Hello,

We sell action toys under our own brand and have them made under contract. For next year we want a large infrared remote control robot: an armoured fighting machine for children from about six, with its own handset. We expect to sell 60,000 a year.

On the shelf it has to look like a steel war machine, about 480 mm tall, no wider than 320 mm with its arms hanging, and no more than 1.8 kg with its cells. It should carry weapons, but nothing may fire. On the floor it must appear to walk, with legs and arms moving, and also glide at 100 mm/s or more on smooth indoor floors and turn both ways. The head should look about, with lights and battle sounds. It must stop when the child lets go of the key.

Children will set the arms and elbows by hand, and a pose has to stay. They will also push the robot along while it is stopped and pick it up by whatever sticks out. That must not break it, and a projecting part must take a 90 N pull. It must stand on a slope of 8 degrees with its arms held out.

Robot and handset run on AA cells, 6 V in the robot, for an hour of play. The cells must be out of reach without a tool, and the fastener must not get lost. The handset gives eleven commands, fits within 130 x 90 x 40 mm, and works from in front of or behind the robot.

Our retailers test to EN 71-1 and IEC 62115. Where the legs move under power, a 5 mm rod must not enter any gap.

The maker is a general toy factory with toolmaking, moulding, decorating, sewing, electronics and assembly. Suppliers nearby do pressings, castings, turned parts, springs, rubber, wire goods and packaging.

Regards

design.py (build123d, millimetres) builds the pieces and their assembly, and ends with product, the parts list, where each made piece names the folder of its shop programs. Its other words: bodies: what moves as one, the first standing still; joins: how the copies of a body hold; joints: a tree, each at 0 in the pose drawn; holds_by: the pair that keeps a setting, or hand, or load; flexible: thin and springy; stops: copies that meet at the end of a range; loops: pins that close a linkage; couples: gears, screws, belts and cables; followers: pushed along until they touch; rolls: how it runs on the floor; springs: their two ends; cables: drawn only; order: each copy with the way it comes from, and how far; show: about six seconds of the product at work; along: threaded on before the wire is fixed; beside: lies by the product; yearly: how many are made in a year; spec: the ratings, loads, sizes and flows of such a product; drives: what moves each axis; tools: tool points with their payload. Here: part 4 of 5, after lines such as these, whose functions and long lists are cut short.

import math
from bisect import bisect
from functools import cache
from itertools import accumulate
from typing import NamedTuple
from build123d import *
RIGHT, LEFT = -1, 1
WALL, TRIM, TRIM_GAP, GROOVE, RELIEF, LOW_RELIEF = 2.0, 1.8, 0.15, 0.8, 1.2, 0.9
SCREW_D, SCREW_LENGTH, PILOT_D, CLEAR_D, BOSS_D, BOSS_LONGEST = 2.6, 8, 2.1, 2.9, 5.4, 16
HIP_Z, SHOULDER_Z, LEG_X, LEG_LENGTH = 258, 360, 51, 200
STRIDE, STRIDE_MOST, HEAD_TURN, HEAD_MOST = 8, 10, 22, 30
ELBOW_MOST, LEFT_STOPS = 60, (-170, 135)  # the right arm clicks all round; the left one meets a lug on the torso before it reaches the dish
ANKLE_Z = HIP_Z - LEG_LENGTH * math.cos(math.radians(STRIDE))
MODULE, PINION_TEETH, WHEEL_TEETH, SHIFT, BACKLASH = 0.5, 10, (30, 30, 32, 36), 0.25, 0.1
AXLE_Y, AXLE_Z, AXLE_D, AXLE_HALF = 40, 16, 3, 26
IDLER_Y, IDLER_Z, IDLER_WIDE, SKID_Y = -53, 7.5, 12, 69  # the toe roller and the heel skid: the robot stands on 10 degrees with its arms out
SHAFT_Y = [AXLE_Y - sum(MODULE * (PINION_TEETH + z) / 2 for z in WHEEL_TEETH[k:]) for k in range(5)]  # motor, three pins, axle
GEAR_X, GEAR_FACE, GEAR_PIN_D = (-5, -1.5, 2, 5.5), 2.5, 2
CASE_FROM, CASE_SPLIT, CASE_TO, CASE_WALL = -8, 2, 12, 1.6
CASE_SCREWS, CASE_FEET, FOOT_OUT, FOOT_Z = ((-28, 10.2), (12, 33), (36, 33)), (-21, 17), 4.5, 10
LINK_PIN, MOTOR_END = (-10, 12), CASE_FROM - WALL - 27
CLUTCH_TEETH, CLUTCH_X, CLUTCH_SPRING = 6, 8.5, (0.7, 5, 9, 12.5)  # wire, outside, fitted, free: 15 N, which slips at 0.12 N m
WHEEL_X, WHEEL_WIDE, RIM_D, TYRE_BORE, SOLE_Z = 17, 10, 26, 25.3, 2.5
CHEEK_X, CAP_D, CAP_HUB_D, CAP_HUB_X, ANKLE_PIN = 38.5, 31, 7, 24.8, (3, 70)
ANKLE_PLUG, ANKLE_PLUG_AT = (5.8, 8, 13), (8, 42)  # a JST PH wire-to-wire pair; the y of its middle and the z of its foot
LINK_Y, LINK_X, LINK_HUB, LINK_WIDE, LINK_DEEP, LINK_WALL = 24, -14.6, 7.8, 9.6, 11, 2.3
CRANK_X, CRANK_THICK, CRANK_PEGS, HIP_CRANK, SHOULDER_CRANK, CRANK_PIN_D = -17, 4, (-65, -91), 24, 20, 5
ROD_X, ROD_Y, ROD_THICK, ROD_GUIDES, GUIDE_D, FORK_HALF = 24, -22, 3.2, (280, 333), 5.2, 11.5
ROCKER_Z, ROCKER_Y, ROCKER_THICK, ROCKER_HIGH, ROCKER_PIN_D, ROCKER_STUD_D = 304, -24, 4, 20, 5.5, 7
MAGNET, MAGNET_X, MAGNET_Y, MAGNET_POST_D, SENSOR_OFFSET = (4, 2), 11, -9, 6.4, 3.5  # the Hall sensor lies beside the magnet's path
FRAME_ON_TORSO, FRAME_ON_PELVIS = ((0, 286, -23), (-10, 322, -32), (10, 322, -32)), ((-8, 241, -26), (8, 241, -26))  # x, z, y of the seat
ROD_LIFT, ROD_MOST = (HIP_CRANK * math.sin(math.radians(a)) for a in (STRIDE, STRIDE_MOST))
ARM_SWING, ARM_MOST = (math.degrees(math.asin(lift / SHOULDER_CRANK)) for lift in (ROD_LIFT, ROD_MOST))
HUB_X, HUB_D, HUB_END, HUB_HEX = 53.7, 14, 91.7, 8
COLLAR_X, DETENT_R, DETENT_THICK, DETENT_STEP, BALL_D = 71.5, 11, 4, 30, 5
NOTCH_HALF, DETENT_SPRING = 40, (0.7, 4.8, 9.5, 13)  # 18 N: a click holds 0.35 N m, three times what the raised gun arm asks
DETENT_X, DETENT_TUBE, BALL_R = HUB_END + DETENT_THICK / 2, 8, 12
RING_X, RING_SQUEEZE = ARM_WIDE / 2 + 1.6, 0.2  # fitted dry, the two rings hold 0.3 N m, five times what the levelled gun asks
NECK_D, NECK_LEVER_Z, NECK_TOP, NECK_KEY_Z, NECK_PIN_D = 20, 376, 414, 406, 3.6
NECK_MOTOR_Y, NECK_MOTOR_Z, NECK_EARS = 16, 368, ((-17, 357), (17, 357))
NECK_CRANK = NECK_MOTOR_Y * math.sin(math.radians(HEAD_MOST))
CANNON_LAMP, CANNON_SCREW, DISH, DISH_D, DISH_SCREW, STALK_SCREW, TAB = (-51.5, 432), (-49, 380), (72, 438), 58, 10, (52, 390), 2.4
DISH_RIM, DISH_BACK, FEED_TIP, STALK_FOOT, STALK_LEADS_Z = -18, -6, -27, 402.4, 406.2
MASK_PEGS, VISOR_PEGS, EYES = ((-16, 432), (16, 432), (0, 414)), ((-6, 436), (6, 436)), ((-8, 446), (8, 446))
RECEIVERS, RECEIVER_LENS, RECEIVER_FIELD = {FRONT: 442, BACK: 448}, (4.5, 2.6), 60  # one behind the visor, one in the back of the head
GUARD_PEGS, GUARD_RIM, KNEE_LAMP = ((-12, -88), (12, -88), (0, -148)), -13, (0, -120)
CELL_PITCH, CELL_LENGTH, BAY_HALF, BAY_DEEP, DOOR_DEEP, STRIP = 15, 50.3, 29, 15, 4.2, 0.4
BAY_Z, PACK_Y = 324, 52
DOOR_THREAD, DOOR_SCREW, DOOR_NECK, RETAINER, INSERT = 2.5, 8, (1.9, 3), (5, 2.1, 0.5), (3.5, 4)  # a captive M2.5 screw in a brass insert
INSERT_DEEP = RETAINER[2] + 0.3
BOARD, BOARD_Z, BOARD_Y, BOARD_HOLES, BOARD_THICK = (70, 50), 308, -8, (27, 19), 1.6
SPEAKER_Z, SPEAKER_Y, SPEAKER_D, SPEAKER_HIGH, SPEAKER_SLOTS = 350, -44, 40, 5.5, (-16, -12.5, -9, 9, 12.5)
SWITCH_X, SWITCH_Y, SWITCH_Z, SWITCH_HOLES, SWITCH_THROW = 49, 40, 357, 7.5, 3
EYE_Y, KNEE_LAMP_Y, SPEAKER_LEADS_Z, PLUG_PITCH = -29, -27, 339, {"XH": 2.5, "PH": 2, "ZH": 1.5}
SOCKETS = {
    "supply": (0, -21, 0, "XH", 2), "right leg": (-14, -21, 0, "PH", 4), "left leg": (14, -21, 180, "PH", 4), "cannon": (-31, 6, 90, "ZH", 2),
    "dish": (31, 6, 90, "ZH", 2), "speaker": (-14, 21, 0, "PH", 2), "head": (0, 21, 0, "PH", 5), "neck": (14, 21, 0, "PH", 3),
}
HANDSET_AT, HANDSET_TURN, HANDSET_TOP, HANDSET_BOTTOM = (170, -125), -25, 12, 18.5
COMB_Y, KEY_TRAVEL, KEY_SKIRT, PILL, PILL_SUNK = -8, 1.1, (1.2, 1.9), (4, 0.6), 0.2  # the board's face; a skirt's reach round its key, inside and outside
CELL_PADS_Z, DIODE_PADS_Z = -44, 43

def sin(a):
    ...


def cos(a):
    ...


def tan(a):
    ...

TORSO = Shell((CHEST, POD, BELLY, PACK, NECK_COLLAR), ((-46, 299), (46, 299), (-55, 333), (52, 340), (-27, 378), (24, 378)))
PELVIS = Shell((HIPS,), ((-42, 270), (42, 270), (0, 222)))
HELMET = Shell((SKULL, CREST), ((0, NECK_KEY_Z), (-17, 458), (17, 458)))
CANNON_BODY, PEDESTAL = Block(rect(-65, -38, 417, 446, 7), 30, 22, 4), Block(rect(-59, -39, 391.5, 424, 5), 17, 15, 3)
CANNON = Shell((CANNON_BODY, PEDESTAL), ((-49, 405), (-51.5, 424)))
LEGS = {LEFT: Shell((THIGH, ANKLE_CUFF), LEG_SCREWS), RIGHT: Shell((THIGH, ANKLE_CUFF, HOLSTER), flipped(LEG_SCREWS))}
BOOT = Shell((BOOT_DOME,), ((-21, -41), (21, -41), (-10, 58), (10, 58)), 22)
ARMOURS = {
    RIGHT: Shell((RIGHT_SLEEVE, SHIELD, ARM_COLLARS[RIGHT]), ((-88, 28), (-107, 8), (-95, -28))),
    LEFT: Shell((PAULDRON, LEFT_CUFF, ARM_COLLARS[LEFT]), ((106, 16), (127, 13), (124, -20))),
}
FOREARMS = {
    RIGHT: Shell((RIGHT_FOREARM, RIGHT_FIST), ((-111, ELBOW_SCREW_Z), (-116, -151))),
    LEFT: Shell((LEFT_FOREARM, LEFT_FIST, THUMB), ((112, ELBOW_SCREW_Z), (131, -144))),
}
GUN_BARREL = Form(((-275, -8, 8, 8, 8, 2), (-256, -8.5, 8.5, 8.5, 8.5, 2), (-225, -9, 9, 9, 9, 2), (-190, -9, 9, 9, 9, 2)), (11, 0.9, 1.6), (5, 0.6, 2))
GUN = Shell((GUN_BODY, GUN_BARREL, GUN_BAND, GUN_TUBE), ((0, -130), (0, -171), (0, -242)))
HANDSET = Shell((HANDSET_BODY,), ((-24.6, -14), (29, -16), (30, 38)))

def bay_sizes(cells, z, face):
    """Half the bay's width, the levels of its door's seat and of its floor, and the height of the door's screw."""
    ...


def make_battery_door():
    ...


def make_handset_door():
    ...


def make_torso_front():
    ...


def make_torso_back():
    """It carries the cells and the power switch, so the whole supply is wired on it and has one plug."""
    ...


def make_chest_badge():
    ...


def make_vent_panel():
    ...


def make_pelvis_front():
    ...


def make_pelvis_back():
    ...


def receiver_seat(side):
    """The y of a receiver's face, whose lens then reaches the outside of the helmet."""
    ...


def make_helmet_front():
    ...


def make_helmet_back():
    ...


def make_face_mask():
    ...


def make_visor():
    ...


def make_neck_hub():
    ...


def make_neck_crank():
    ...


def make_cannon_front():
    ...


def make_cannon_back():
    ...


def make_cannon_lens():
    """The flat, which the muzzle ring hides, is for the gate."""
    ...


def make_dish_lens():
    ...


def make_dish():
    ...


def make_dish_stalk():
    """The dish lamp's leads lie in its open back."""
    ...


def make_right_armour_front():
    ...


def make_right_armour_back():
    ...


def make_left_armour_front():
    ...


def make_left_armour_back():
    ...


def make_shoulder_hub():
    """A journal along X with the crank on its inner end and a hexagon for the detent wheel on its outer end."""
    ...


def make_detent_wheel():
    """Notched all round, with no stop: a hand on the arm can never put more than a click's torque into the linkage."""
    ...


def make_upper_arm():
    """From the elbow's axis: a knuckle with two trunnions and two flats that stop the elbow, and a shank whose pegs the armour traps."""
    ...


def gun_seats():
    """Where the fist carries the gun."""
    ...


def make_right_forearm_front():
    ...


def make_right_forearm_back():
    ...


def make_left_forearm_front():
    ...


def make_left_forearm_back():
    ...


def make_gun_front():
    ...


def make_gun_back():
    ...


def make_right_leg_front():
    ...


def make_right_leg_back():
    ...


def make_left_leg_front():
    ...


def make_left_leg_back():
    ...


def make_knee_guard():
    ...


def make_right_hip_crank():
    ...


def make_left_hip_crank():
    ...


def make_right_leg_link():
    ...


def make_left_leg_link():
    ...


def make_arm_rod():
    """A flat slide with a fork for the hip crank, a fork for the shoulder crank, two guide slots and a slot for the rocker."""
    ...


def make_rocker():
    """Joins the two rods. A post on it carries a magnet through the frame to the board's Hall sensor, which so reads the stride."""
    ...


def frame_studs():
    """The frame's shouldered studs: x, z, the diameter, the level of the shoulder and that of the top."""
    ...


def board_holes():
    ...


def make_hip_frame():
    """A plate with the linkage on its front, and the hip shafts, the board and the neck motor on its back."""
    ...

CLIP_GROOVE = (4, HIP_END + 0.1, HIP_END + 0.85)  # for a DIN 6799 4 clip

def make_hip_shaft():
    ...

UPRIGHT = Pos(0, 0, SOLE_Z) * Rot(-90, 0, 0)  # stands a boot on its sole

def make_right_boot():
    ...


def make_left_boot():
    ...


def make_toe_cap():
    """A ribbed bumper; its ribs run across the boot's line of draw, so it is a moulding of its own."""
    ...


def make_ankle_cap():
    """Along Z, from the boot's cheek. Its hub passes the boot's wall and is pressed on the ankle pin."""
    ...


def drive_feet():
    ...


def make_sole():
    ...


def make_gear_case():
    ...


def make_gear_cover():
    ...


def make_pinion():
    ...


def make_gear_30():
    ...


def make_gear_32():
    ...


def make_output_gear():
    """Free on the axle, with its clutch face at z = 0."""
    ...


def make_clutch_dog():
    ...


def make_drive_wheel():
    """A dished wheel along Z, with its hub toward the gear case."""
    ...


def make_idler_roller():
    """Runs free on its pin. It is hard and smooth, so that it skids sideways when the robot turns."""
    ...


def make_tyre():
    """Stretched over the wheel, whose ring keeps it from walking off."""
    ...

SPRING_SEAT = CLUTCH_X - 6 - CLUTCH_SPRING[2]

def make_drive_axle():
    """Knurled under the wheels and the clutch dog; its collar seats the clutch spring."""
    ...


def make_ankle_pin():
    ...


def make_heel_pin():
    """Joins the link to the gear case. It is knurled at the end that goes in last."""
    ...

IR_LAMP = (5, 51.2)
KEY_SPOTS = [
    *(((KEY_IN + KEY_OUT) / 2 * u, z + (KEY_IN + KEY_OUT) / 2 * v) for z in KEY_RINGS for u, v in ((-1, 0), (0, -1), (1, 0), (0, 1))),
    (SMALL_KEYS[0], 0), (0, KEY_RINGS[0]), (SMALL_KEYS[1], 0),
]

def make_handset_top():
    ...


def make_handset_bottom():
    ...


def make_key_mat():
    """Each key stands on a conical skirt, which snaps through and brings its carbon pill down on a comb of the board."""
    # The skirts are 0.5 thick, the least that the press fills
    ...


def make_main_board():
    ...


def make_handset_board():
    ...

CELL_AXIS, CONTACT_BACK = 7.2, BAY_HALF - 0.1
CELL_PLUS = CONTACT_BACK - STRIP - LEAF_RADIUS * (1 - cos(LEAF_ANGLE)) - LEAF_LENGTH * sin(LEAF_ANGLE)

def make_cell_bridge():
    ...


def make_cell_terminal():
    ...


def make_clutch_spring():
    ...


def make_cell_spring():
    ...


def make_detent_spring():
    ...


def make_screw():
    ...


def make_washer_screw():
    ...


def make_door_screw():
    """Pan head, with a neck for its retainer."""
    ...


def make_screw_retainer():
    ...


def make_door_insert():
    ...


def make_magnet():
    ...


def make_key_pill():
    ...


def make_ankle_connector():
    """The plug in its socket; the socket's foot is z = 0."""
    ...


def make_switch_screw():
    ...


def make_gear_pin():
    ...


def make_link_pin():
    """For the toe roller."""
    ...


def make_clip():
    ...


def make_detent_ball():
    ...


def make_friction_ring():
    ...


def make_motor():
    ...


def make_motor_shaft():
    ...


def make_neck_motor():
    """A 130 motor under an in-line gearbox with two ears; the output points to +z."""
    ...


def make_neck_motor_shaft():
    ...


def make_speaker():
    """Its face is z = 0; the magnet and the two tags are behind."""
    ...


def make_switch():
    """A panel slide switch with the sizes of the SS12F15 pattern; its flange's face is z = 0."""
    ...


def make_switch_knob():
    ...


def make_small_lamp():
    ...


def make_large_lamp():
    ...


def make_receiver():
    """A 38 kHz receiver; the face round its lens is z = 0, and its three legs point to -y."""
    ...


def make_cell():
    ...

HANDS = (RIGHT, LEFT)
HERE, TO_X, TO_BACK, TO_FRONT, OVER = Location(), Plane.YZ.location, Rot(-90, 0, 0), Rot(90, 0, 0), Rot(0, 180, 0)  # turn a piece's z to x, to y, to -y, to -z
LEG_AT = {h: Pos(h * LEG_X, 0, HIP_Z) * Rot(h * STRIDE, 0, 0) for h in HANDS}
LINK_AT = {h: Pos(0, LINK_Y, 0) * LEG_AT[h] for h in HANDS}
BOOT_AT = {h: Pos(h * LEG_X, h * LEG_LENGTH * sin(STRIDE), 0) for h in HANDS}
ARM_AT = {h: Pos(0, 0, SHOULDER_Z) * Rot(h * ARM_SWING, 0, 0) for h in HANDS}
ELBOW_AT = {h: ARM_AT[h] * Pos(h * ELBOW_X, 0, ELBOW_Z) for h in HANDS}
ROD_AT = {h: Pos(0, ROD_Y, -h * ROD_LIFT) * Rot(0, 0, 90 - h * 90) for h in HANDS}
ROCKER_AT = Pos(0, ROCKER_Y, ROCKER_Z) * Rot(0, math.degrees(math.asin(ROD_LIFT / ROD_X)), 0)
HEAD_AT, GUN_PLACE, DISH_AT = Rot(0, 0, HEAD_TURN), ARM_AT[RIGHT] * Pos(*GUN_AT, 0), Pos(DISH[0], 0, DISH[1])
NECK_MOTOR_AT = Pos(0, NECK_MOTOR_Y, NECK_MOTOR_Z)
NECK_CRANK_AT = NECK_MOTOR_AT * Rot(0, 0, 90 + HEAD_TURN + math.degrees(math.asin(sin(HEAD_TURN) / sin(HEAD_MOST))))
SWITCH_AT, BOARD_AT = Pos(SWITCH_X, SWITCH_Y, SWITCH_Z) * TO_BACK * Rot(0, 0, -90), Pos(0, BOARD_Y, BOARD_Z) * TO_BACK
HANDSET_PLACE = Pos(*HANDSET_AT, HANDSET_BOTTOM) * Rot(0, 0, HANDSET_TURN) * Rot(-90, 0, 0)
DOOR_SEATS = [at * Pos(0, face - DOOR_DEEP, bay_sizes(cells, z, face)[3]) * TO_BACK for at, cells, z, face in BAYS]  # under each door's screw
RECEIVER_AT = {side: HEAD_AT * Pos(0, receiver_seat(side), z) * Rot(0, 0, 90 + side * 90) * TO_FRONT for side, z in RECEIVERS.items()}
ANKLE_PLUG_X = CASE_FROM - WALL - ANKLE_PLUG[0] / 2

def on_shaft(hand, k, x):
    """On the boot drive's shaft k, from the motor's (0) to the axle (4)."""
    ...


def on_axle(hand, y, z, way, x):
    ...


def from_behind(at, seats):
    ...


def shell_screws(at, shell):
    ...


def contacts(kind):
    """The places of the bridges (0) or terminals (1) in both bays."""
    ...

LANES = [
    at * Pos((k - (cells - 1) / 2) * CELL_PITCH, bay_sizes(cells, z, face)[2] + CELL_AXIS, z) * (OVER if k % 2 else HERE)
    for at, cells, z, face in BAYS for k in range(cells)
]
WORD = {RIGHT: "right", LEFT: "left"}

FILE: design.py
SCREWS = {
    "torso": shell_screws(HERE, TORSO),
    "pelvis": shell_screws(HERE, PELVIS),
    "frame": from_behind(HERE, [(x, z, y + WALL) for x, z, y in FRAME_ON_TORSO + FRAME_ON_PELVIS]),
    "board": from_behind(HERE, [(x, z, BOARD_Y + BOARD_THICK) for x, z in board_holes()]),
    "neck motor": from_behind(HERE, [(x, z, NECK_MOTOR_Y - 10 + WALL) for x, z in NECK_EARS]),
    "tabs": from_behind(HERE, [(*CANNON_SCREW, TAB), (*STALK_SCREW, TAB)]),
    "cannon": shell_screws(HERE, CANNON),
    "dish": from_behind(DISH_AT, [(0, -DISH_SCREW, TAB)]),
    "helmet": shell_screws(HEAD_AT, HELMET),
    "gun": shell_screws(GUN_PLACE, GUN),
    "gun mount": from_behind(ARM_AT[RIGHT], [(x, z, y + WALL) for x, z, y in gun_seats()]),
    "handset": shell_screws(HANDSET_PLACE, HANDSET),
    **{f"{WORD[h]} armour": shell_screws(ARM_AT[h], ARMOURS[h]) for h in HANDS},
    **{f"{WORD[h]} forearm": shell_screws(ARM_AT[h], FOREARMS[h]) for h in HANDS},
    **{f"{WORD[h]} leg": shell_screws(LEG_AT[h], LEGS[h]) for h in HANDS},
    **{f"{WORD[h]} sole": shell_screws(BOOT_AT[h] * UPRIGHT, BOOT) for h in HANDS},
    **{f"{WORD[h]} case": [BOOT_AT[h] * Pos(CASE_TO + WALL, y, z) * TO_X for y, z in CASE_SCREWS] for h in HANDS},
    **{f"{WORD[h]} feet": [BOOT_AT[h] * Pos(x, y, FOOT_Z + WALL) for x, y in drive_feet()] for h in HANDS},
}


# ================================================================ what the product list is made from
def point(at, x=0, y=0, z=0):
    return [round(v, 3) for v in (at * Pos(x, y, z)).position]


def toward(at, x=0, y=0, z=0):
    return [round(v, 4) for v in (at * Pos(x, y, z)).position - at.position]


def screws(*groups):
    every = [group for group, places in SCREWS.items() for _ in places]
    return [f"Screw-{k}" for k, group in enumerate(every, 1) if group in groups]


def copies(name, *numbers):
    return [f"{name}-{k}" for k in numbers]


def of(hand, name, each=1):
    """The copies of a piece on that side, of which there are so many a side."""
    return copies(name, *range(1 + each * (hand == LEFT), 1 + each * (1 + (hand == LEFT))))


def own(hand, *names):
    """The copies of pieces that only that side has."""
    return [f"{WORD[hand].title()} {name}-1" for name in names]


def made(material, finish, *names, **more):
    return {name: {"folder": name.lower().replace(" ", "_"), "material": material, "finish": finish, **more} for name in names}


def put(names, way=None, travel=40):
    names = [names] if isinstance(names, str) else names
    return {"put": names, "from": way, "travel": travel} if way else {"put": names}


def group(name, *steps):
    return {"group": name, "steps": list(steps)}

def side_bodies(h):
    w = WORD[h]
    return {
        f"{w} boot": [
            *own(h, "boot"),
            *(c for name in ("Toe cap", "Sole", "Ankle pin", "Heel pin", "Link pin", "Gear case", "Gear cover", "Boot motor") for c in of(h, name)),
            *of(h, "Ankle connector"), *of(h, "Ankle cap", 2), *of(h, "Gear pin", 3), *screws(f"{w} sole", f"{w} case", f"{w} feet"),
        ],
        f"{w} leg": [*own(h, "leg front", "leg back", "hip crank"), *of(h, "Knee guard"), *of(h, "Knee lamp"), *screws(f"{w} leg")],
        f"{w} link": own(h, "leg link"),
        f"{w} rotor": [*of(h, "Boot motor shaft"), *of(h, "Pinion")],
        **{f"{w} gear {k}": [gear] for k, gear in enumerate(of(h, "Gear 30", 2) + of(h, "Gear 32"), 1)},
        f"{w} axle": [
            *(c for name in ("Drive axle", "Output gear", "Clutch dog", "Clutch spring") for c in of(h, name)),
            *of(h, "Drive wheel", 2), *of(h, "Tyre", 2),
        ],
        f"{w} idler": of(h, "Idler roller"),
        f"{w} rod": of(h, "Arm rod"),
        f"{w} hub": [*of(h, "Shoulder hub"), *of(h, "Detent wheel"), f"Washer screw-{6 + (h == LEFT)}"],
        f"{w} arm": [*own(h, "armour front", "armour back"), *of(h, "Upper arm"), *of(h, "Friction ring", 2), *of(h, "Detent spring"), *screws(f"{w} armour")],
        f"{w} ball": of(h, "Detent ball"),
        f"{w} forearm": [
            *own(h, "forearm front", "forearm back"), *screws(f"{w} forearm"),
            *(["Gun front-1", "Gun back-1", *screws("gun", "gun mount")] if h == RIGHT else []),
        ],
    }


def side_joins(h):
    (axle,), (boot,), (front,) = of(h, "Drive axle"), own(h, "boot"), own(h, "leg front")
    return [
        [*of(h, "Pinion"), *of(h, "Boot motor shaft"), "press"], [*of(h, "Clutch dog"), axle, "press"],
        *([wheel, axle, "press"] for wheel in of(h, "Drive wheel", 2)),
        *([tyre, wheel, "press"] for tyre, wheel in zip(of(h, "Tyre", 2), of(h, "Drive wheel", 2))),
        *([cap, *of(h, "Ankle pin"), "press"] for cap in of(h, "Ankle cap", 2)),
        *([*of(h, "Heel pin"), *of(h, half), "press"] for half in ("Gear case", "Gear cover")), [*of(h, "Ankle connector"), *of(h, "Gear case"), "glue"],
        [*of(h, "Toe cap"), boot, "glue"], [*of(h, "Knee guard"), front, "glue"], [*of(h, "Knee lamp"), front, "glue"],
    ]


def hinge(name, on, moves, at, axis=(1, 0, 0), **more):
    return {"name": name, "type": "hinge", "on": on, "moves": moves, "at": at, "axis": list(axis), **more}


def swing(h, now, most):
    """A range about +x of most each way from upright, for a limb that is drawn turned by h x now."""
    return [round(-most - h * now, 2), round(most - h * now, 2)]


LEFT_POSE = [round(stop + ARM_SWING, 2) for stop in LEFT_STOPS]


def side_joints(h):
    """The soles stay on the floor, so the chain runs up the right leg and down the left one."""
    w, boot = WORD[h], BOOT_AT[h]
    return [
        # The boots move the hips by rolling apart on the floor, under control of the stride sensor, and their gears hold them
        *[
            hinge(f"{w} hip", *("trunk", f"{w} leg")[::h], point(LEG_AT[h], h * CRANK_X), (h, 0, 0), range=swing(h, STRIDE, STRIDE_MOST), holds_by="load"),
            hinge(f"{w} ankle", *(f"{w} leg", f"{w} boot")[::h], point(boot, z=ANKLE_Z), (h, 0, 0), range=swing(-h, STRIDE, STRIDE_MOST)),
        ][::h],
        hinge(f"{w} link", "trunk", f"{w} link", point(LINK_AT[h], h * LINK_X), range=swing(h, STRIDE, STRIDE_MOST)),
        hinge(f"{w} wheels", f"{w} boot", f"{w} axle", point(on_shaft(h, 4, 0))),
        hinge(f"{w} idler", f"{w} boot", f"{w} idler", point(boot, 0, IDLER_Y, IDLER_Z)),
        *(hinge(f"{w} gear {k}", f"{w} boot", f"{w} gear {k}", point(on_shaft(h, k, GEAR_X[k - 1] + 3))) for k in (1, 2, 3)),
        hinge(f"{w} rotor", f"{w} boot", f"{w} rotor", point(on_shaft(h, 0, CASE_FROM - WALL))),
        {
            "name": f"{w} rod", "type": "slide", "on": "trunk", "moves": f"{w} rod", "at": [h * ROD_X, ROD_Y, ROCKER_Z], "axis": [0, 0, -1],
            "range": swing(h, ROD_LIFT, ROD_MOST),
        },
        hinge(f"{w} shoulder", "trunk", f"{w} hub", [h * COLLAR_X, 0, SHOULDER_Z], range=swing(h, ARM_SWING, ARM_MOST)),
        hinge(
            f"{w} arm pose", f"{w} hub", f"{w} arm", [h * (COLLAR_X + 8), 0, SHOULDER_Z], (-1, 0, 0), **({"range": LEFT_POSE} if h == LEFT else {}),
            holds_by=[*of(h, "Detent ball"), *of(h, "Detent wheel")],
        ),
        {
            "name": f"{w} detent", "type": "slide", "on": f"{w} arm", "moves": f"{w} ball", "at": point(ARM_AT[h], h * DETENT_X, -BALL_R),
            "axis": toward(ARM_AT[h], y=-1), "range": [0, DETENT_R + BALL_D / 2 - BALL_R + 0.1],
        },
        hinge(
            f"{w} elbow", f"{w} arm", f"{w} forearm", point(ELBOW_AT[h]), (-1, 0, 0), range=[0, ELBOW_MOST],
            holds_by=[of(h, "Friction ring", 2)[0], *own(h, "forearm front")],
        ),
    ]


def side_loops(h):
    w = WORD[h]
    return [
        {"between": [f"{w} link", f"{w} boot"], "at": point(BOOT_AT[h], 0, LINK_Y, ANKLE_Z), "axis": [1, 0, 0]},
        {"between": [f"{w} rod", f"{w} leg"], "type": "slot", "along": [0, 1, 0], "at": point(LEG_AT[h], h * (CRANK_X - 6), -HIP_CRANK), "axis": [1, 0, 0]},
        {"between": [f"{w} rod", f"{w} hub"], "type": "slot", "along": [0, 1, 0], "at": point(ARM_AT[h], h * (HUB_X - 7), -SHOULDER_CRANK), "axis": [1, 0, 0]},
        {"between": [f"{w} rod", "rocker"], "type": "slot", "along": [1, 0, 0], "at": point(ROCKER_AT, h * ROD_X, ROD_Y - ROCKER_Y), "axis": [0, 1, 0]},
    ]


def side_couples(h):
    w = WORD[h]
    joints = [f"{w} rotor", *(f"{w} gear {k}" for k in (1, 2, 3)), f"{w} wheels"]
    gears = [*of(h, "Pinion"), *of(h, "Gear 30", 2), *of(h, "Gear 32"), *of(h, "Output gear")]
    return [{"follows": joints[k], "drive": joints[k + 1], "ratio": -WHEEL_TEETH[k] / PINION_TEETH, "between": gears[k:k + 2]} for k in (3, 2, 1, 0)]


def side_stops(h):
    w = WORD[h]
    return [
        *(
            {"joint": f"{w} hip", "at": at, "between": [*own(h, "hip crank"), f"Pelvis {half}-1"]}
            for at, half in zip(swing(h, STRIDE, STRIDE_MOST), ("front", "back"))
        ),
        *(
            {"joint": f"{w} elbow", "at": at, "between": [*own(h, half), *of(h, "Upper arm")]}
            for at, half in ((0, "forearm back"), (ELBOW_MOST, "forearm front"))
        ),
        *({"joint": "left arm pose", "at": at, "between": [f"Left armour {half}-1", "Torso back-1"]} for at, half in zip(LEFT_POSE, ("front", "back")) if h == LEFT),
    ]


PLUS_X, MINUS_X, BEHIND, AHEAD, ABOVE, BELOW = [1, 0, 0], [-1, 0, 0], [0, 1, 0], [0, -1, 0], [0, 0, 1], [0, 0, -1]


def hip_steps(k, name):
    """A shaft goes through the frame with the right crank or link on it; the left one is slipped on its end and clipped."""
    return [
        group(name, put(f"Hip shaft-{k}"), put(own(RIGHT, name), PLUS_X, 100)), put(f"@{name}", MINUS_X, 110),
        put(own(LEFT, name), PLUS_X), put(f"Clip-{k}", ABOVE, 20),
    ]


def leg_front_steps(h):
    """The front half goes on the crank's pegs with the leg's harness lying open in it."""
    name, ahead = f"{WORD[h]} leg front", toward(LEG_AT[h], y=-1)
    return [group(name, put(own(h, "leg front")), put(of(h, "Knee lamp"), toward(LEG_AT[h], y=1)), put(of(h, "Knee guard"), ahead)), put(f"@{name}", ahead, 70)]


def leg_back_steps(h):
    return [put(copy, toward(LEG_AT[h], y=1), 70) for copy in (own(h, "leg back"), screws(f"{WORD[h]} leg"))]


def boot_steps(h):
    """Builds a boot as a unit that can be run by itself. Its motor is plugged in; it is pushed up until the saddles and the vee seat, and pinned."""
    w, sides = WORD[h], (MINUS_X, PLUS_X)
    drive = group(
        f"{w} drive", put(of(h, "Gear case")),
        put([*of(h, "Boot motor"), *of(h, "Boot motor shaft")], MINUS_X), put(of(h, "Ankle connector"), MINUS_X),
        put(of(h, "Pinion"), PLUS_X), put([*of(h, "Gear pin", 3), *of(h, "Link pin")], PLUS_X),
        *(
            put(c, PLUS_X, 50)
            for c in (
                *of(h, "Gear 30", 2), *of(h, "Gear 32"), *of(h, "Drive axle"), *of(h, "Clutch spring"), *of(h, "Output gear"), *of(h, "Clutch dog"),
                *of(h, "Idler roller"), *of(h, "Gear cover"),
            )
        ),
        put(screws(f"{w} case"), PLUS_X),
        *(put(c, way) for name in ("Drive wheel", "Tyre") for c, way in zip(of(h, name, 2), sides)),
    )
    return [
        group(
            f"{w} boot", put(of(h, "Sole")), drive, put(f"@{w} drive", ABOVE, 60), put(screws(f"{w} feet"), ABOVE, 60),
            put(own(h, "boot"), ABOVE, 90), put(screws(f"{w} sole"), BELOW, 50), put(of(h, "Toe cap"), AHEAD),
        ),
        {"put": [f"@{w} boot"], "path": [toward(LEG_AT[h], y=-h * 3.5, z=-5), toward(LEG_AT[h], z=-60)]},
        put(of(h, "Ankle pin"), [h, 0, 0], 85), put(of(h, "Heel pin"), [h, 0, 0], 60),
        *(put(c, way, 20) for c, way in zip(of(h, "Ankle cap", 2), sides)),
    ]


def arm_steps(h):
    w, behind, out = WORD[h], toward(ARM_AT[h], y=1), [h, 0, 0]
    gun = [
        group("gun", put("Gun front-1"), put("Gun back-1", behind), put(screws("gun"), behind)),
        put("@gun", toward(ARM_AT[h], y=-1)), put(screws("gun mount"), behind),
    ]
    return group(
        f"{w} arm",
        put(own(h, "armour front")), put(of(h, "Detent spring"), behind), put(of(h, "Detent ball"), behind),
        group(f"{w} hub", put(of(h, "Shoulder hub")), put(of(h, "Detent wheel"), out), put(f"Washer screw-{6 + (h == LEFT)}", out)), put(f"@{w} hub", behind),
        group(
            f"{w} forearm", put(own(h, "forearm front")), *gun * (h == RIGHT),
            group(f"{w} elbow", put(of(h, "Upper arm")), *(put(c, way) for c, way in zip(of(h, "Friction ring", 2), (MINUS_X, PLUS_X)))),
            put(f"@{w} elbow", behind), put(own(h, "forearm back"), behind), put(screws(f"{w} forearm"), behind),
        ),
        put(f"@{w} forearm", behind, 80), put(own(h, "armour back"), behind, 50), put(screws(f"{w} armour"), behind, 50),
    )


def door_steps(k, name, at):
    """A door is laid on over its retainer and slid toward its tab. The screw's thread passes the retainer once, which then stays on its neck."""
    behind = toward(at, y=1)
    return [put(f"Screw retainer-{k}", behind), {"put": [name], "path": [toward(at, z=3), toward(at, y=20)]}, put(f"Door screw-{k}", behind)]


FACE_BEHIND, UNDER_HANDSET = toward(HEAD_AT, y=1), toward(HANDSET_PLACE, y=1)
ROBOT_CONTACTS, HANDSET_CONTACTS = [*copies("Cell bridge", 1, 2, 3), *copies("Cell terminal", 1, 2)], ["Cell bridge-4", *copies("Cell terminal", 3, 4)]
PILLS = copies("Key pill", *range(1, len(KEY_SPOTS) + 1))
SPRUNG = dict(zip([*copies("Cell terminal", 1), *copies("Cell bridge", 1, 2, 3), *copies("Cell terminal", 3), "Cell bridge-4"], enumerate(LANES, 1)))  # the contacts at minus poles


def contact_steps(names, way):
    """Solders the springs to their contacts, and pushes the contacts into a bay."""
    sprung = [(name, *SPRUNG[name]) for name in names if name in SPRUNG]
    steps = [
        step for name, k, lane in sprung for step in (group(f"contact {k}", put(name), put(f"Cell spring-{k}", toward(lane, z=1))), put(f"@contact {k}", way))
    ]
    return [*steps, put([name for name in names if name not in SPRUNG], way)]


GEARING = math.prod(WHEEL_TEETH) / PINION_TEETH ** len(WHEEL_TEETH)
STEP = round(4 * LEG_LENGTH * sin(STRIDE), 1)  # what one boot rolls in a step


# ================================================================ leads
POWER_WIRE, SIGNAL_WIRE, LAMP_LEGS = 1.2, 0.8, 1.25  # 26 and 30 AWG; half the pitch of a lamp's legs
PLACE = {
    "trunk": HERE, "head": HEAD_AT, "handset": HANDSET_PLACE, **{f"{WORD[h]} leg": LEG_AT[h] for h in HANDS}, **{f"{WORD[h]} boot": BOOT_AT[h] for h in HANDS},
}
PAD_Y = BOARD_Y + BOARD_THICK


def on(body, *spots):
    """Places on a body, from its own axes."""
    return [("right boot" if body == "handset" else body, (PLACE[body] * Pos(*spot)).position) for spot in spots]


def lead(d, colour, *stretches):
    """An insulated wire along a line of corners, each of which is bent to four diameters."""
    route = [spot for stretch in stretches for spot in stretch]
    ways = [(b - a).normalized() for (_, a), (_, b) in zip(route, route[1:])]
    through = [(*route[0], ways[0])]
    for (body, corner), a, b in zip(route[1:], ways, ways[1:]):
        run = max(4 * d * tan(a.get_angle(b) / 2), d)
        through += [(body, corner - a * run, a), (body, corner + b * run, b)]
    return {
        "d": d, "finish": f"{colour} plastic",
        "through": [[body, [round(v, 2) for v in spot], [round(v, 3) for v in way]] for body, spot, way in [*through, (*route[-1], ways[-1])]],
    }


def socket_pad(socket, pin):
    """The place of a socket's pad from the board's middle; pins count from 0."""
    x, z, turn, series, ways = SOCKETS[socket]
    step = (pin - (ways - 1) / 2) * PLUG_PITCH[series]
    return x + step * cos(turn), z + step * sin(turn)


def plug(socket, pin, height):
    """From a socket's pad straight out to that y."""
    x, z = socket_pad(socket, pin)
    return on("trunk", *((x, y, BOARD_Z + z) for y in (PAD_Y, height)))


def leg_leads(h):
    """The leg's harness: two leads to the knee lamp, and two to the ankle connector, with a loop of 70 mm that lets the boot be plugged before it goes on.
    From the connector two more run to the motor, and the gear case grips them."""
    w, tag, leads = WORD[h], CASE_FROM - WALL - 23, []
    (middle, foot), knee = ANKLE_PLUG_AT, KNEE_LAMP[1]
    for k, (colour, y) in enumerate((("red", -7), ("black", -8.3), ("yellow", -9.4), ("white", -10.3))):
        way = 1 - 2 * (k % 2)
        down = [
            plug(f"{w} leg", k, 7 + 1.4 * k),
            on("trunk", (h * 38, 7 + 1.4 * k, 286), (h * 40, y, 283), (h * 48.6, y, 275), (h * 48.6, y, 264)),
            on(f"{w} leg", (h * -7, y, -13), (h * -7, y, -40)),
        ]
        if k < 2:
            x, pin = -16.6 + way * 0.7, middle + way * PLUG_PITCH["PH"] / 2
            loop = [(h * -7 + way * 0.7, y, -118), (x, -14, -134), (x, -14, -168), (x, -3.5, -168), (x, -3.5, -136), (x, 7, -136), (x, 7, -184)]
            to_motor = [(u, SHAFT_Y[0] + way * POWER_WIRE / 2, AXLE_Z + z) for u, z in ((ANKLE_PLUG_X, 16.5), (-18.5, 10.3), (-25.5, 10.3))]
            leads += [
                lead(POWER_WIRE, colour, *down, on(f"{w} leg", *loop), on(f"{w} boot", *((ANKLE_PLUG_X, pin, foot + ANKLE_PLUG[2] + z) for z in (9, 0)))),
                lead(POWER_WIRE, colour, on(f"{w} boot", (ANKLE_PLUG_X, pin, foot), (ANKLE_PLUG_X, pin, foot - 3.5), *to_motor, (tag, SHAFT_Y[0] + 4 * way, AXLE_Z + 9.9))),
            ]
        else:
            leads.append(lead(SIGNAL_WIRE, colour, *down, on(f"{w} leg", (way * LAMP_LEGS, y - 3, knee), (way * LAMP_LEGS, KNEE_LAMP_Y + 5, knee))))
    return leads


def head_leads():
    """Three to the receivers, which are in parallel, and two to the eyes, which are in series; they rise through the neck hub on both sides of its key."""
    eye, pitch = EYE_Y + 5, (-2.54, 0, 2.54)
    (front, legs), (back, far) = ((receiver_seat(side) - side * 2, z - 8) for side, z in RECEIVERS.items())
    ends = [
        ((EYES[0][0] - LAMP_LEGS, -12, EYES[0][1]), (EYES[0][0] - LAMP_LEGS, eye, EYES[0][1])),
        *(((x, front, legs - 9), (x, front, legs)) for x in pitch),
        ((EYES[1][0] + LAMP_LEGS, -12, EYES[1][1]), (EYES[1][0] + LAMP_LEGS, eye, EYES[1][1])),
    ]
    beside_key = ((-5.8, 1), (-5.8, -1), (5.8, -2), (5.8, -0.5), (5.8, 1))
    leads = [
        lead(
            SIGNAL_WIRE, colour, plug("head", k, 5),
            on("trunk", (2 * (k - 2), 4, 344), (1.4 * (k - 2), -2, 358)),
            on(
                "head", (1.4 * (k - 2), -2, NECK_LEVER_Z - 3), (1.4 * (k - 2), -2, NECK_LEVER_Z + 8), (*beside_key[k], 398), (*beside_key[k], NECK_TOP + 6),
                *ends[k],
            ),
        )
        for k, colour in enumerate(("yellow", "green", "black", "red", "white"))
    ]
    return [
        *leads,
        *(  # with a loop, so that the helmet can be laid open
            lead(
                SIGNAL_WIRE, colour,
                on("head", (x, front, legs + 0.5), (x, -16, legs + 0.5), (x, -12, 462 + x / 2), (-x, 10, 462 + x / 2), (-x, 14, far - 8), (-x, back, far - 8), (-x, back, far)),
            )
            for x, colour in zip(pitch, ("green", "black", "red"))
        ),
        lead(
            SIGNAL_WIRE, "white",
            on("head", *((way * (EYES[1][0] - LAMP_LEGS), y, EYES[1][1]) for way, y in ((-1, eye), (-1, eye + 5), (1, eye + 5), (1, eye)))),
        ),
    ]


def paired_leads(k):
    """One lead of each pair in the trunk and in the handset."""
    way, colour = 2 * k - 1, ("black", "red")[k]
    (cx, cz), (dx, dz), mount, stalk, side = CANNON_LAMP, DISH, CANNON_SCREW[0], STALK_SCREW[0], way * 0.6
    board, tang = COMB_Y + BOARD_THICK, bay_sizes(2, 0, HANDSET_BOTTOM)[2] - WALL - STRIP - SIGNAL_WIRE / 2
    return [
        lead(
            SIGNAL_WIRE, colour, plug("speaker", k, 5 + side),
            on(
                "trunk", (way, 5 + side, SPEAKER_LEADS_Z), (way, -24, SPEAKER_LEADS_Z), (3 * way, -33, SPEAKER_Z - 14),
                (3 * way, SPEAKER_Y + 3.6, SPEAKER_Z - 14),
            ),
        ),
        lead(
            POWER_WIRE, colour, plug("neck", 2 * k, 10),
            on("trunk", (16 + way, 25, 312 + 2 * way), (-4 * way, 25, 313 + 2 * way), (-4 * way, 25, NECK_MOTOR_Z - 43.2)),
        ),
        lead(
            SIGNAL_WIRE, colour, plug("cannon", k, 6 - side),
            on(
                "trunk", (-39 + side, 4, 334), (-39 + side, -1.7, 378), (mount + side, -1.7, 387), (mount + side, -1.7, 396), (-44 + side, -7, 401),
                (-44 + side, -7, cz), (cx + way * LAMP_LEGS, -15, cz), (cx + way * LAMP_LEGS, WALL + 5 - CANNON_BODY.front, cz),
            ),
        ),
        lead(
            SIGNAL_WIRE, colour, plug("dish", k, 6 - side),
            on(
                "trunk", (39 + side, 4, 334), (39 + side, 14.5, 384), (stalk + side, 14.5, 393), (stalk + side, 7.5 - side, 396.5),
                (stalk + side, 7.5 - side, STALK_LEADS_Z), (dx - side, 7.5 - side, STALK_LEADS_Z), (dx - side, 7.5, dz), (dx - side, -12, dz),
                (dx - way * LAMP_LEGS, FEED_TIP + 6, dz),
            ),
        ),
        lead(  # with a loop, so that it is soldered while the handset lies open
            SIGNAL_WIRE, colour,
            on(
                "handset", (way * CELL_PITCH / 2, tang, 1.5 - BAY_HALF), *((way * x, y, -35) for x, y in ((CELL_PITCH / 2, tang), (25, tang), (25, 8), (CELL_PITCH / 2, 8))),
                (way * CELL_PITCH / 2, 8, CELL_PADS_Z), (way * CELL_PITCH / 2, board, CELL_PADS_Z),
            ),
        ),
        lead(
            SIGNAL_WIRE, colour,
            on("handset", *((IR_LAMP[0] + way * LAMP_LEGS, y, z) for y, z in ((0, IR_LAMP[1] - 4), (0, DIODE_PADS_Z), (board, DIODE_PADS_Z)))),
        ),
    ]


def supply_leads():
    """Plus runs through the power switch. The pair to the board is looped over the hip frame: it is plugged in while the back lies 130 mm off."""
    lane, tang, end, pins = 1.5 * CELL_PITCH, bay_sizes(4, BAY_Z, PACK_Y)[2] - WALL - STRIP, BAY_Z - BAY_HALF + 1.6, SWITCH_Y - 8.5
    to_switch = lambda y, z: ((38, y, z - 14), (SWITCH_X, y, z), (SWITCH_X, pins, z))
    return [
        lead(POWER_WIRE, "red", on("trunk", (lane, tang, end), (lane, 24, end), (38, 24, end + 14), *to_switch(24, SWITCH_Z + 3))),
        lead(POWER_WIRE, "red", plug("supply", 1, 16), on("trunk", (1, 16, 275), (-30, 16, 275), (-30, 27, 275), (30, 27, 275), (38, 21, 296), *to_switch(21, SWITCH_Z))),
        lead(
            POWER_WIRE, "black", plug("supply", 0, 14),
            on("trunk", (-1, 14, 271), (32, 14, 271), (32, 25, 271), (-35, 25, 271), (-35, 22, end), (-lane, 22, end), (-lane, tang, end)),
        ),
    ]


CABLES = [*supply_leads(), *leg_leads(RIGHT), *leg_leads(LEFT), *head_leads(), *paired_leads(0), *paired_leads(1)]

if __name__ == "__main__":
    screw, washer_screw, small_lamp, large_lamp = make_screw(), make_washer_screw(), make_small_lamp(), make_large_lamp()
    hub, detent_wheel, ball, detent_spring = make_shoulder_hub(), make_detent_wheel(), make_detent_ball(), make_detent_spring()
    upper_arm, ring = make_upper_arm(), make_friction_ring()
    rod, hip_shaft, clip, guard = make_arm_rod(), make_hip_shaft(), make_clip(), make_knee_guard()
    toe_cap, ankle_cap, ankle_pin, sole = make_toe_cap(), make_ankle_cap(), make_ankle_pin(), make_sole()
    case, cover, gear_pin, link_pin = make_gear_case(), make_gear_cover(), make_gear_pin(), make_link_pin()
    heel_pin, connector, receiver, pill = make_heel_pin(), make_ankle_connector(), make_receiver(), make_key_pill()
    door_screw, retainer, insert = make_door_screw(), make_screw_retainer(), make_door_insert()
    motor, motor_shaft, pinion = make_motor(), make_motor_shaft(), make_pinion()
    gear_30, gear_32, output_gear, dog, clutch_spring = make_gear_30(), make_gear_32(), make_output_gear(), make_clutch_dog(), make_clutch_spring()
    drive_axle, drive_wheel, tyre, roller = make_drive_axle(), make_drive_wheel(), make_tyre(), make_idler_roller()
    cell, cell_spring, bridge, terminal, switch_screw = make_cell(), make_cell_spring(), make_cell_bridge(), make_cell_terminal(), make_switch_screw()
    assembly = Compound(children=[
        HERE * make_torso_front(),  # Torso front-1
        HERE * make_torso_back(),  # Torso back-1
        HERE * make_chest_badge(),  # Chest badge-1
        HERE * make_vent_panel(),  # Vent panel-1
        Pos(0, PACK_Y, BAY_Z) * make_battery_door(),  # Battery door-1
        HERE * make_pelvis_front(),  # Pelvis front-1
        HERE * make_pelvis_back(),  # Pelvis back-1
        HERE * make_hip_frame(),  # Hip frame-1
        *[Pos(0, y, HIP_Z) * TO_X * hip_shaft for y in (0, LINK_Y)],  # Hip shaft
        *[Pos(CLIP_GROOVE[1] + 0.02, y, HIP_Z) * TO_X * Rot(0, 0, -90) * clip for y in (0, LINK_Y)],  # Clip
        *[ROD_AT[h] * rod for h in HANDS],  # Arm rod
        ROCKER_AT * make_rocker(),  # Rocker-1
        ROCKER_AT * Pos(MAGNET_X, MAGNET_Y - ROCKER_Y, 0) * TO_FRONT * make_magnet(),  # Stride magnet-1
        *[Pos(x, top, z) * TO_FRONT * washer_screw for x, z, *_, top in frame_studs()],  # Washer screw
        HEAD_AT * make_helmet_front(),  # Helmet front-1
        HEAD_AT * make_helmet_back(),  # Helmet back-1
        HEAD_AT * make_face_mask(),  # Face mask-1
        HEAD_AT * make_visor(),  # Visor-1
        HEAD_AT * make_neck_hub(),  # Neck hub-1
        *[place * receiver for place in RECEIVER_AT.values()],  # Infrared receiver
        *[HEAD_AT * Pos(x, EYE_Y + 1, z) * TO_FRONT * small_lamp for x, z in EYES],  # Small lamp
        NECK_MOTOR_AT * make_neck_motor(),  # Neck gearmotor-1
        NECK_CRANK_AT * make_neck_motor_shaft(),  # Neck gearmotor shaft-1
        NECK_CRANK_AT * Pos(0, 0, NECK_LEVER_Z - NECK_MOTOR_Z - 2.8) * make_neck_crank(),  # Neck crank-1
        HERE * make_cannon_front(),  # Cannon front-1
        HERE * make_cannon_back(),  # Cannon back-1
        Pos(CANNON_LAMP[0], -CANNON_BODY.front, CANNON_LAMP[1]) * TO_FRONT * make_cannon_lens(),  # Cannon lens-1
        Pos(CANNON_LAMP[0], WALL + 1 - CANNON_BODY.front, CANNON_LAMP[1]) * TO_FRONT * small_lamp,  # Small lamp-3
        HERE * make_dish_stalk(),  # Dish stalk-1
        DISH_AT * make_dish(),  # Dish-1
        DISH_AT * Pos(0, FEED_TIP + 2, 0) * TO_FRONT * make_dish_lens(),  # Dish lens-1
        DISH_AT * Pos(0, FEED_TIP + 2, 0) * TO_FRONT * small_lamp,  # Small lamp-4
        ARM_AT[RIGHT] * make_right_armour_front(),  # Right armour front-1
        ARM_AT[RIGHT] * make_right_armour_back(),  # Right armour back-1
        ARM_AT[LEFT] * make_left_armour_front(),  # Left armour front-1
        ARM_AT[LEFT] * make_left_armour_back(),  # Left armour back-1
        *[ARM_AT[h] * (OVER if h == RIGHT else HERE) * hub for h in HANDS],  # Shoulder hub
        *[ARM_AT[h] * Pos(h * DETENT_X, 0, 0) * Rot(0, 0, 90 - h * 90) * detent_wheel for h in HANDS],  # Detent wheel
        *[ARM_AT[h] * Pos(h * (HUB_END + DETENT_THICK), 0, 0) * Rot(0, h * 90, 0) * washer_screw for h in HANDS],  # Washer screw
        *[ARM_AT[h] * Pos(h * DETENT_X, -BALL_R, 0) * ball for h in HANDS],  # Detent ball
        *[ARM_AT[h] * Pos(h * DETENT_X, -BALL_R - BALL_D / 2, 0) * TO_FRONT * detent_spring for h in HANDS],  # Detent spring
        *[ELBOW_AT[h] * upper_arm for h in HANDS],  # Upper arm
        *[ELBOW_AT[h] * Pos(way * RING_X, 0, 0) * TO_X * ring for h in HANDS for way in (-1, 1)],  # Friction ring
        ARM_AT[RIGHT] * make_right_forearm_front(),  # Right forearm front-1
        ARM_AT[RIGHT] * make_right_forearm_back(),  # Right forearm back-1
        ARM_AT[LEFT] * make_left_forearm_front(),  # Left forearm front-1
        ARM_AT[LEFT] * make_left_forearm_back(),  # Left forearm back-1
        GUN_PLACE * make_gun_front(),  # Gun front-1
        GUN_PLACE * make_gun_back(),  # Gun back-1
        LEG_AT[RIGHT] * make_right_leg_front(),  # Right leg front-1
        LEG_AT[RIGHT] * make_right_leg_back(),  # Right leg back-1
        LEG_AT[LEFT] * make_left_leg_front(),  # Left leg front-1
        LEG_AT[LEFT] * make_left_leg_back(),  # Left leg back-1
        LEG_AT[RIGHT] * Pos(RIGHT * CRANK_X, 0, 0) * make_right_hip_crank(),  # Right hip crank-1
        LEG_AT[LEFT] * Pos(LEFT * CRANK_X, 0, 0) * make_left_hip_crank(),  # Left hip crank-1
        *[LEG_AT[h] * guard for h in HANDS],  # Knee guard
        *[LEG_AT[h] * Pos(KNEE_LAMP[0], KNEE_LAMP_Y + 1, KNEE_LAMP[1]) * TO_FRONT * large_lamp for h in HANDS],  # Knee lamp
        LINK_AT[RIGHT] * make_right_leg_link(),  # Right leg link-1
        LINK_AT[LEFT] * make_left_leg_link(),  # Left leg link-1
        BOOT_AT[RIGHT] * UPRIGHT * make_right_boot(),  # Right boot-1
        BOOT_AT[LEFT] * UPRIGHT * make_left_boot(),  # Left boot-1
        *[BOOT_AT[h] * UPRIGHT * toe_cap for h in HANDS],  # Toe cap
        *[BOOT_AT[h] * UPRIGHT * sole for h in HANDS],  # Sole
        *[on_axle(h, 0, ANKLE_Z, way, CHEEK_X + 0.3) * ankle_cap for h in HANDS for way in (-1, 1)],  # Ankle cap
        *[on_axle(h, 0, ANKLE_Z, 1, 0) * ankle_pin for h in HANDS],  # Ankle pin
        *[BOOT_AT[h] * case for h in HANDS],  # Gear case
        *[BOOT_AT[h] * cover for h in HANDS],  # Gear cover
        *[on_axle(h, IDLER_Y, IDLER_Z, 1, LINK_PIN[0]) * link_pin for h in HANDS],  # Link pin
        *[BOOT_AT[h] * Pos(CASE_SPLIT - 1, LINK_Y, ANKLE_Z) * Rot(0, h * 90, 0) * heel_pin for h in HANDS],  # Heel pin
        *[BOOT_AT[h] * Pos(ANKLE_PLUG_X, *ANKLE_PLUG_AT) * connector for h in HANDS],  # Ankle connector
        *[on_shaft(h, 0, CASE_FROM - WALL) * motor for h in HANDS],  # Boot motor
        *[on_shaft(h, 0, CASE_FROM - WALL) * motor_shaft for h in HANDS],  # Boot motor shaft
        *[on_shaft(h, 0, GEAR_X[0] - 1) * pinion for h in HANDS],  # Pinion
        *[on_shaft(h, k, CASE_FROM) * gear_pin for h in HANDS for k in (1, 2, 3)],  # Gear pin
        *[on_shaft(h, k, GEAR_X[k - 1]) * gear_30 for h in HANDS for k in (1, 2)],  # Gear 30
        *[on_shaft(h, 3, GEAR_X[2]) * gear_32 for h in HANDS],  # Gear 32
        *[on_shaft(h, 4, CLUTCH_X) * output_gear for h in HANDS],  # Output gear
        *[on_shaft(h, 4, CLUTCH_X) * dog for h in HANDS],  # Clutch dog
        *[on_shaft(h, 4, SPRING_SEAT) * clutch_spring for h in HANDS],  # Clutch spring
        *[on_shaft(h, 4, 0) * drive_axle for h in HANDS],  # Drive axle
        *[on_axle(h, AXLE_Y, AXLE_Z, way, WHEEL_X) * drive_wheel for h in HANDS for way in (-1, 1)],  # Drive wheel
        *[on_axle(h, AXLE_Y, AXLE_Z, way, WHEEL_X + 1) * tyre for h in HANDS for way in (-1, 1)],  # Tyre
        *[on_axle(h, IDLER_Y, IDLER_Z, 1, 0) * roller for h in HANDS],  # Idler roller
        BOARD_AT * make_main_board(),  # Main board-1
        Pos(0, SPEAKER_Y, SPEAKER_Z) * TO_BACK * make_speaker(),  # Speaker-1
        SWITCH_AT * make_switch(),  # Power switch-1
        SWITCH_AT * Pos(SWITCH_THROW / 2, 0, 0) * make_switch_knob(),  # Power switch knob-1
        *[SWITCH_AT * Pos(x, 0, -0.5) * OVER * switch_screw for x in (-SWITCH_HOLES, SWITCH_HOLES)],  # Switch screw
        *[lane * Pos(0, 0, CELL_PLUS - CELL_LENGTH) * cell for lane in LANES],  # Cell
        *[lane * Pos(0, 0, STRIP - CONTACT_BACK) * cell_spring for lane in LANES],  # Cell spring
        *[place * bridge for place in contacts(0)],  # Cell bridge
        *[place * terminal for place in contacts(1)],  # Cell terminal
        HANDSET_PLACE * make_handset_top(),  # Handset top-1
        HANDSET_PLACE * make_handset_bottom(),  # Handset bottom-1
        HANDSET_PLACE * Pos(0, HANDSET_BOTTOM, 0) * make_handset_door(),  # Handset door-1
        HANDSET_PLACE * make_key_mat(),  # Key mat-1
        *[HANDSET_PLACE * Pos(x, COMB_Y - KEY_TRAVEL, z) * TO_FRONT * pill for x, z in KEY_SPOTS],  # Key pill
        HANDSET_PLACE * Pos(0, COMB_Y, 0) * TO_BACK * make_handset_board(),  # Handset board-1
        HANDSET_PLACE * Pos(IR_LAMP[0], 0, IR_LAMP[1]) * large_lamp,  # Infrared diode-1
        *[seat * Pos(0, 0, -INSERT_DEEP) * insert for seat in DOOR_SEATS],  # Door insert
        *[seat * Pos(0, 0, -INSERT_DEEP) * retainer for seat in DOOR_SEATS],  # Screw retainer
        *[seat * Pos(0, 0, WALL) * door_screw for seat in DOOR_SEATS],  # Door screw

        *[place * screw for places in SCREWS.values() for place in places],  # Screw
    ])

product = {
    "name": "Infrared remote-controlled combat robot",
    "yearly": 60000,
    "pieces": {
        **made(
            "ABS", "silver paint", "Torso front", "Torso back", "Battery door", "Pelvis front", "Pelvis back", "Helmet front", "Helmet back", "Cannon front",
            "Cannon back", "Dish", "Dish stalk", "Upper arm", "Gun front", "Gun back",
            *(
                f"{hand} {name}"
                for hand in ("Right", "Left") for name in ("armour front", "armour back", "forearm front", "forearm back", "leg front", "leg back", "boot")
            ),
        ),
        **made("ABS", "#d01c24 plastic", "Face mask", "Chest badge", "Toe cap", "Ankle cap"),
        **made("ABS", "black plastic", "Vent panel", "Handset top", "Handset bottom", "Handset door", "Drive wheel"),
        **made("ABS", "grey plastic", "Hip frame", "Sole", "Right leg link", "Left leg link"),
        **made("PA6", "white plastic", "Gear case", "Gear cover"),
        **made("PC", "#8d918c clear plastic", "Visor", "Cannon lens"),
        **made("PC", "#d8203a clear plastic", "Dish lens"),
        **made("PC", "#d9bc08 clear plastic", "Knee guard"),
        **made(
            "acetal (POM)", "white plastic", "Arm rod", "Rocker", "Neck hub", "Neck crank", "Shoulder hub", "Detent wheel", "Right hip crank", "Left hip crank",
            "Pinion", "Gear 30", "Gear 32", "Output gear", "Clutch dog", "Idler roller",
        ),
        **made("TPE", "black rubber", "Tyre"),
        **made("silicone", "white plastic", "Key mat"),
        **made("cold-heading steel C10C", "nickel", "Hip shaft", "Drive axle", "Ankle pin", "Heel pin"),
        **made("spring steel", "steel", "Clutch spring", "Detent spring"),
        **made("spring steel", "nickel", "Cell spring"),
        **made("phosphor bronze", "nickel", "Cell bridge", "Cell terminal", set=True),
        **made("FR4", "green", "Main board", "Handset board"),
        "Screw": {"bought": "TAPPING 2.6x8"},
        "Switch screw": {"bought": "TAPPING 2x5"},
        "Washer screw": {
            "bought": "washer-head tapping screw 2.6 x 8, head 9", "material": "steel", "finish": "zinc steel", "grams": 0.8,
            "threads": [{"male": True, "d": SCREW_D, "pitch": -1.17, "from": [0, 0, 0], "to": [0, 0, -SCREW_LENGTH]}],
        },
        "Door screw": {
            "bought": "captive pan head screw M2.5 x 8, necked", "material": "steel", "finish": "zinc steel", "grams": 0.5,
            "threads": [{"male": True, "d": DOOR_THREAD, "pitch": 0.45, "from": [0, 0, -DOOR_NECK[1]], "to": [0, 0, -DOOR_SCREW]}],
        },
        "Screw retainer": {"bought": "nylon retaining washer for M2.5, 5 x 0.5", "material": "PA6", "finish": "white plastic", "grams": 0.01, "flexible": True},
        "Door insert": {"bought": "INSERT M2.5x4"},
        "Stride magnet": {"bought": "MAGNET 4x2"},
        "Key pill": {"bought": "conductive carbon pill for keypads, 4 x 0.6, under 100 ohm", "material": "silicone", "finish": "black rubber", "grams": 0.01},
        "Ankle connector": {"bought": "wire-to-wire connector JST PH, 2-way, keyed, 2 A", "material": "PA6", "finish": "white plastic", "grams": 0.4},
        "Gear pin": {"bought": "ISO2338 2x20"},
        "Link pin": {"bought": "ISO2338 3x22"},
        "Clip": {"bought": "DIN6799 4"},
        "Detent ball": {"bought": "BALL 5"},
        "Friction ring": {"bought": "ORING 10x2"},
        "Cell": {"bought": "CELL AA"},
        "Small lamp": {"bought": "LED 3", "finish": "clear"},
        "Knee lamp": {"bought": "LED 5", "finish": "clear"},
        "Infrared diode": {"bought": "infrared LED 5 mm, 940 nm, 0.04 W", "material": "epoxy", "finish": "clear", "grams": 0.3},
        "Infrared receiver": {"bought": "infrared receiver module 38 kHz, 3.3 V", "material": "epoxy", "finish": "black plastic", "grams": 0.4},
        "Speaker": {"bought": "loudspeaker 40 mm, 8 ohm, 0.5 W", "material": "steel", "finish": "zinc steel", "grams": 10},
        "Power switch": {"bought": "panel slide switch, 19.5 x 5.8, holes 15 apart, 6 V 2 A", "material": "steel", "finish": "nickel", "grams": 1},
        "Power switch knob": {"bought": "panel slide switch, 19.5 x 5.8, holes 15 apart, 6 V 2 A", "material": "PA6", "finish": "black plastic", "grams": 0.2},
        "Boot motor": {
            "bought": "brushed DC motor, size 130, 6 V 1.5 W, 1 mNm at 7000 rpm, knurled shaft",
            "material": "steel", "finish": "zinc steel", "grams": 16,
        },
        "Boot motor shaft": {
            "bought": "brushed DC motor, size 130, 6 V 1.5 W, 1 mNm at 7000 rpm, knurled shaft",
            "material": "steel", "finish": "steel", "grams": 0.8,
        },
        "Neck gearmotor": {
            "bought": "geared DC motor, size 130, 6 V 1 W, 450:1, 15 rpm, with slip clutch 0.15 Nm",
            "material": "ABS", "finish": "white plastic", "grams": 27,
        },
        "Neck gearmotor shaft": {
            "bought": "geared DC motor, size 130, 6 V 1 W, 450:1, 15 rpm, with slip clutch 0.15 Nm",
            "material": "steel", "finish": "steel", "grams": 1,
        },
    },
    "bodies": {
        **side_bodies(RIGHT),
        **side_bodies(LEFT),
        "trunk": [
            *(
                f"{name}-1"
                for name in (
                    "Torso front", "Torso back", "Chest badge", "Vent panel", "Battery door", "Pelvis front", "Pelvis back", "Hip frame", "Neck gearmotor",
                    "Cannon front", "Cannon back", "Cannon lens", "Dish stalk", "Dish", "Dish lens", "Main board", "Speaker", "Power switch",
                    "Door screw", "Screw retainer", "Door insert",
                )
            ),
            *(copy for name in ("Hip shaft", "Clip", "Switch screw") for copy in copies(name, 1, 2)),
            *copies("Washer screw", 1, 2, 3, 4, 5), *copies("Small lamp", 3, 4), *copies("Cell", 1, 2, 3, 4), *copies("Cell spring", 1, 2, 3, 4),
            *ROBOT_CONTACTS,
            *screws("torso", "pelvis", "frame", "board", "neck motor", "tabs", "cannon", "dish"),
        ],
        "head": [
            "Helmet front-1", "Helmet back-1", "Face mask-1", "Visor-1", "Neck hub-1", *copies("Infrared receiver", 1, 2), *copies("Small lamp", 1, 2),
            *screws("helmet"),
        ],
        "neck crank": ["Neck gearmotor shaft-1", "Neck crank-1"],
        "rocker": ["Rocker-1", "Stride magnet-1"],
        "switch knob": ["Power switch knob-1"],
    },
    "joins": [
        ["Chest badge-1", "Torso front-1", "glue"], ["Vent panel-1", "Torso front-1", "glue"],
        *([copy, "Helmet front-1", "glue"] for copy in ("Face mask-1", "Visor-1", "Infrared receiver-1", *copies("Small lamp", 1, 2))),
        ["Cannon lens-1", "Cannon front-1", "glue"], ["Small lamp-3", "Cannon front-1", "glue"], ["Dish lens-1", "Dish-1", "glue"],
        ["Small lamp-4", "Dish-1", "glue"], ["Infrared receiver-2", "Helmet back-1", "glue"], ["Stride magnet-1", "Rocker-1", "press"],
        ["Door insert-1", "Torso back-1", "press"], ["Door insert-2", "Handset bottom-1", "press"], *([copy, "Key mat-1", "overmould"] for copy in PILLS),
        ["Infrared diode-1", "Handset top-1", "glue"], ["Neck crank-1", "Neck gearmotor shaft-1", "press"],
        *([f"Cell spring-{k}", name, "solder"] for name, (k, _) in SPRUNG.items()),
        *side_joins(RIGHT), *side_joins(LEFT),
    ],
    "joints": [
        *side_joints(RIGHT), *side_joints(LEFT),
        hinge("rocker", "trunk", "rocker", point(ROCKER_AT, y=-ROCKER_THICK / 2), (0, 1, 0), range=swing(LEFT, STRIDE, STRIDE_MOST)),
        hinge("neck crank", "trunk", "neck crank", point(NECK_MOTOR_AT), (0, 0, 1)),
        hinge("neck", "trunk", "head", [0, 0, NECK_LEVER_Z + 10], (0, 0, 1), range=swing(LEFT, HEAD_TURN, HEAD_MOST)),
        {
            "name": "power switch", "type": "slide", "on": "trunk", "moves": "switch knob", "at": point(SWITCH_AT), "axis": BELOW, "range": [0, SWITCH_THROW],
            "holds_by": ["Power switch knob-1", "Power switch-1"],
        },
    ],
    "loops": [
        *side_loops(RIGHT), *side_loops(LEFT),
        {
            "between": ["head", "neck crank"], "type": "slot", "along": FACE_BEHIND,
            "at": point(NECK_CRANK_AT, NECK_CRANK, 0, NECK_LEVER_Z - NECK_MOTOR_Z + 1.5),
            "axis": [0, 0, 1],
        },
    ],
    "couples": [*side_couples(RIGHT), *side_couples(LEFT)],
    "stops": [*side_stops(RIGHT), *side_stops(LEFT)],
    "followers": [{"joint": f"{WORD[h]} detent", "between": [*of(h, "Detent ball"), *of(h, "Detent wheel")], "toward": -1} for h in HANDS],
    "springs": [
        {
            "copy": of(h, "Detent spring")[0],
            "from": [f"{WORD[h]} ball", point(ARM_AT[h], h * DETENT_X, -BALL_R - BALL_D / 2)],
            "to": [f"{WORD[h]} arm", point(ARM_AT[h], h * DETENT_X, -BALL_R - BALL_D / 2 - DETENT_SPRING[2])],
        }
        for h in HANDS
    ],
    "rolls": {
        "along": AHEAD,
        "wheels": [wheel for h in HANDS for wheel in ([f"{WORD[h]} wheels", *of(h, "Tyre", 2)[:1]], [f"{WORD[h]} idler", *of(h, "Idler roller")])],
    },
    # Boots: 1 mN m at 7000 rpm through four stages at 65%. Each drive's clutch slips at its peak.
    "drives": [
        *(
            {
                "joint": f"{WORD[h]} wheels", "by": [*of(h, "Boot motor"), *of(h, "Boot motor shaft")], "rated": round(0.001 * GEARING * 0.65, 3), "peak": 0.12,
                "speed": round(7000 * 6 / GEARING),
            }
            for h in HANDS
        ),
        {"joint": "neck crank", "by": ["Neck gearmotor-1", "Neck gearmotor shaft-1"], "rated": 0.05, "peak": 0.15, "speed": 90},
    ],
    "tools": [  # a toy carries no load
        {"on": "Gun front-1", "at": point(GUN_PLACE, z=GUN_BARREL.rows[0][0]), "payload_kg": 0},
        {"on": "Left forearm front-1", "at": point(ARM_AT[LEFT], 126, 0, -144), "payload_kg": 0},
    ],
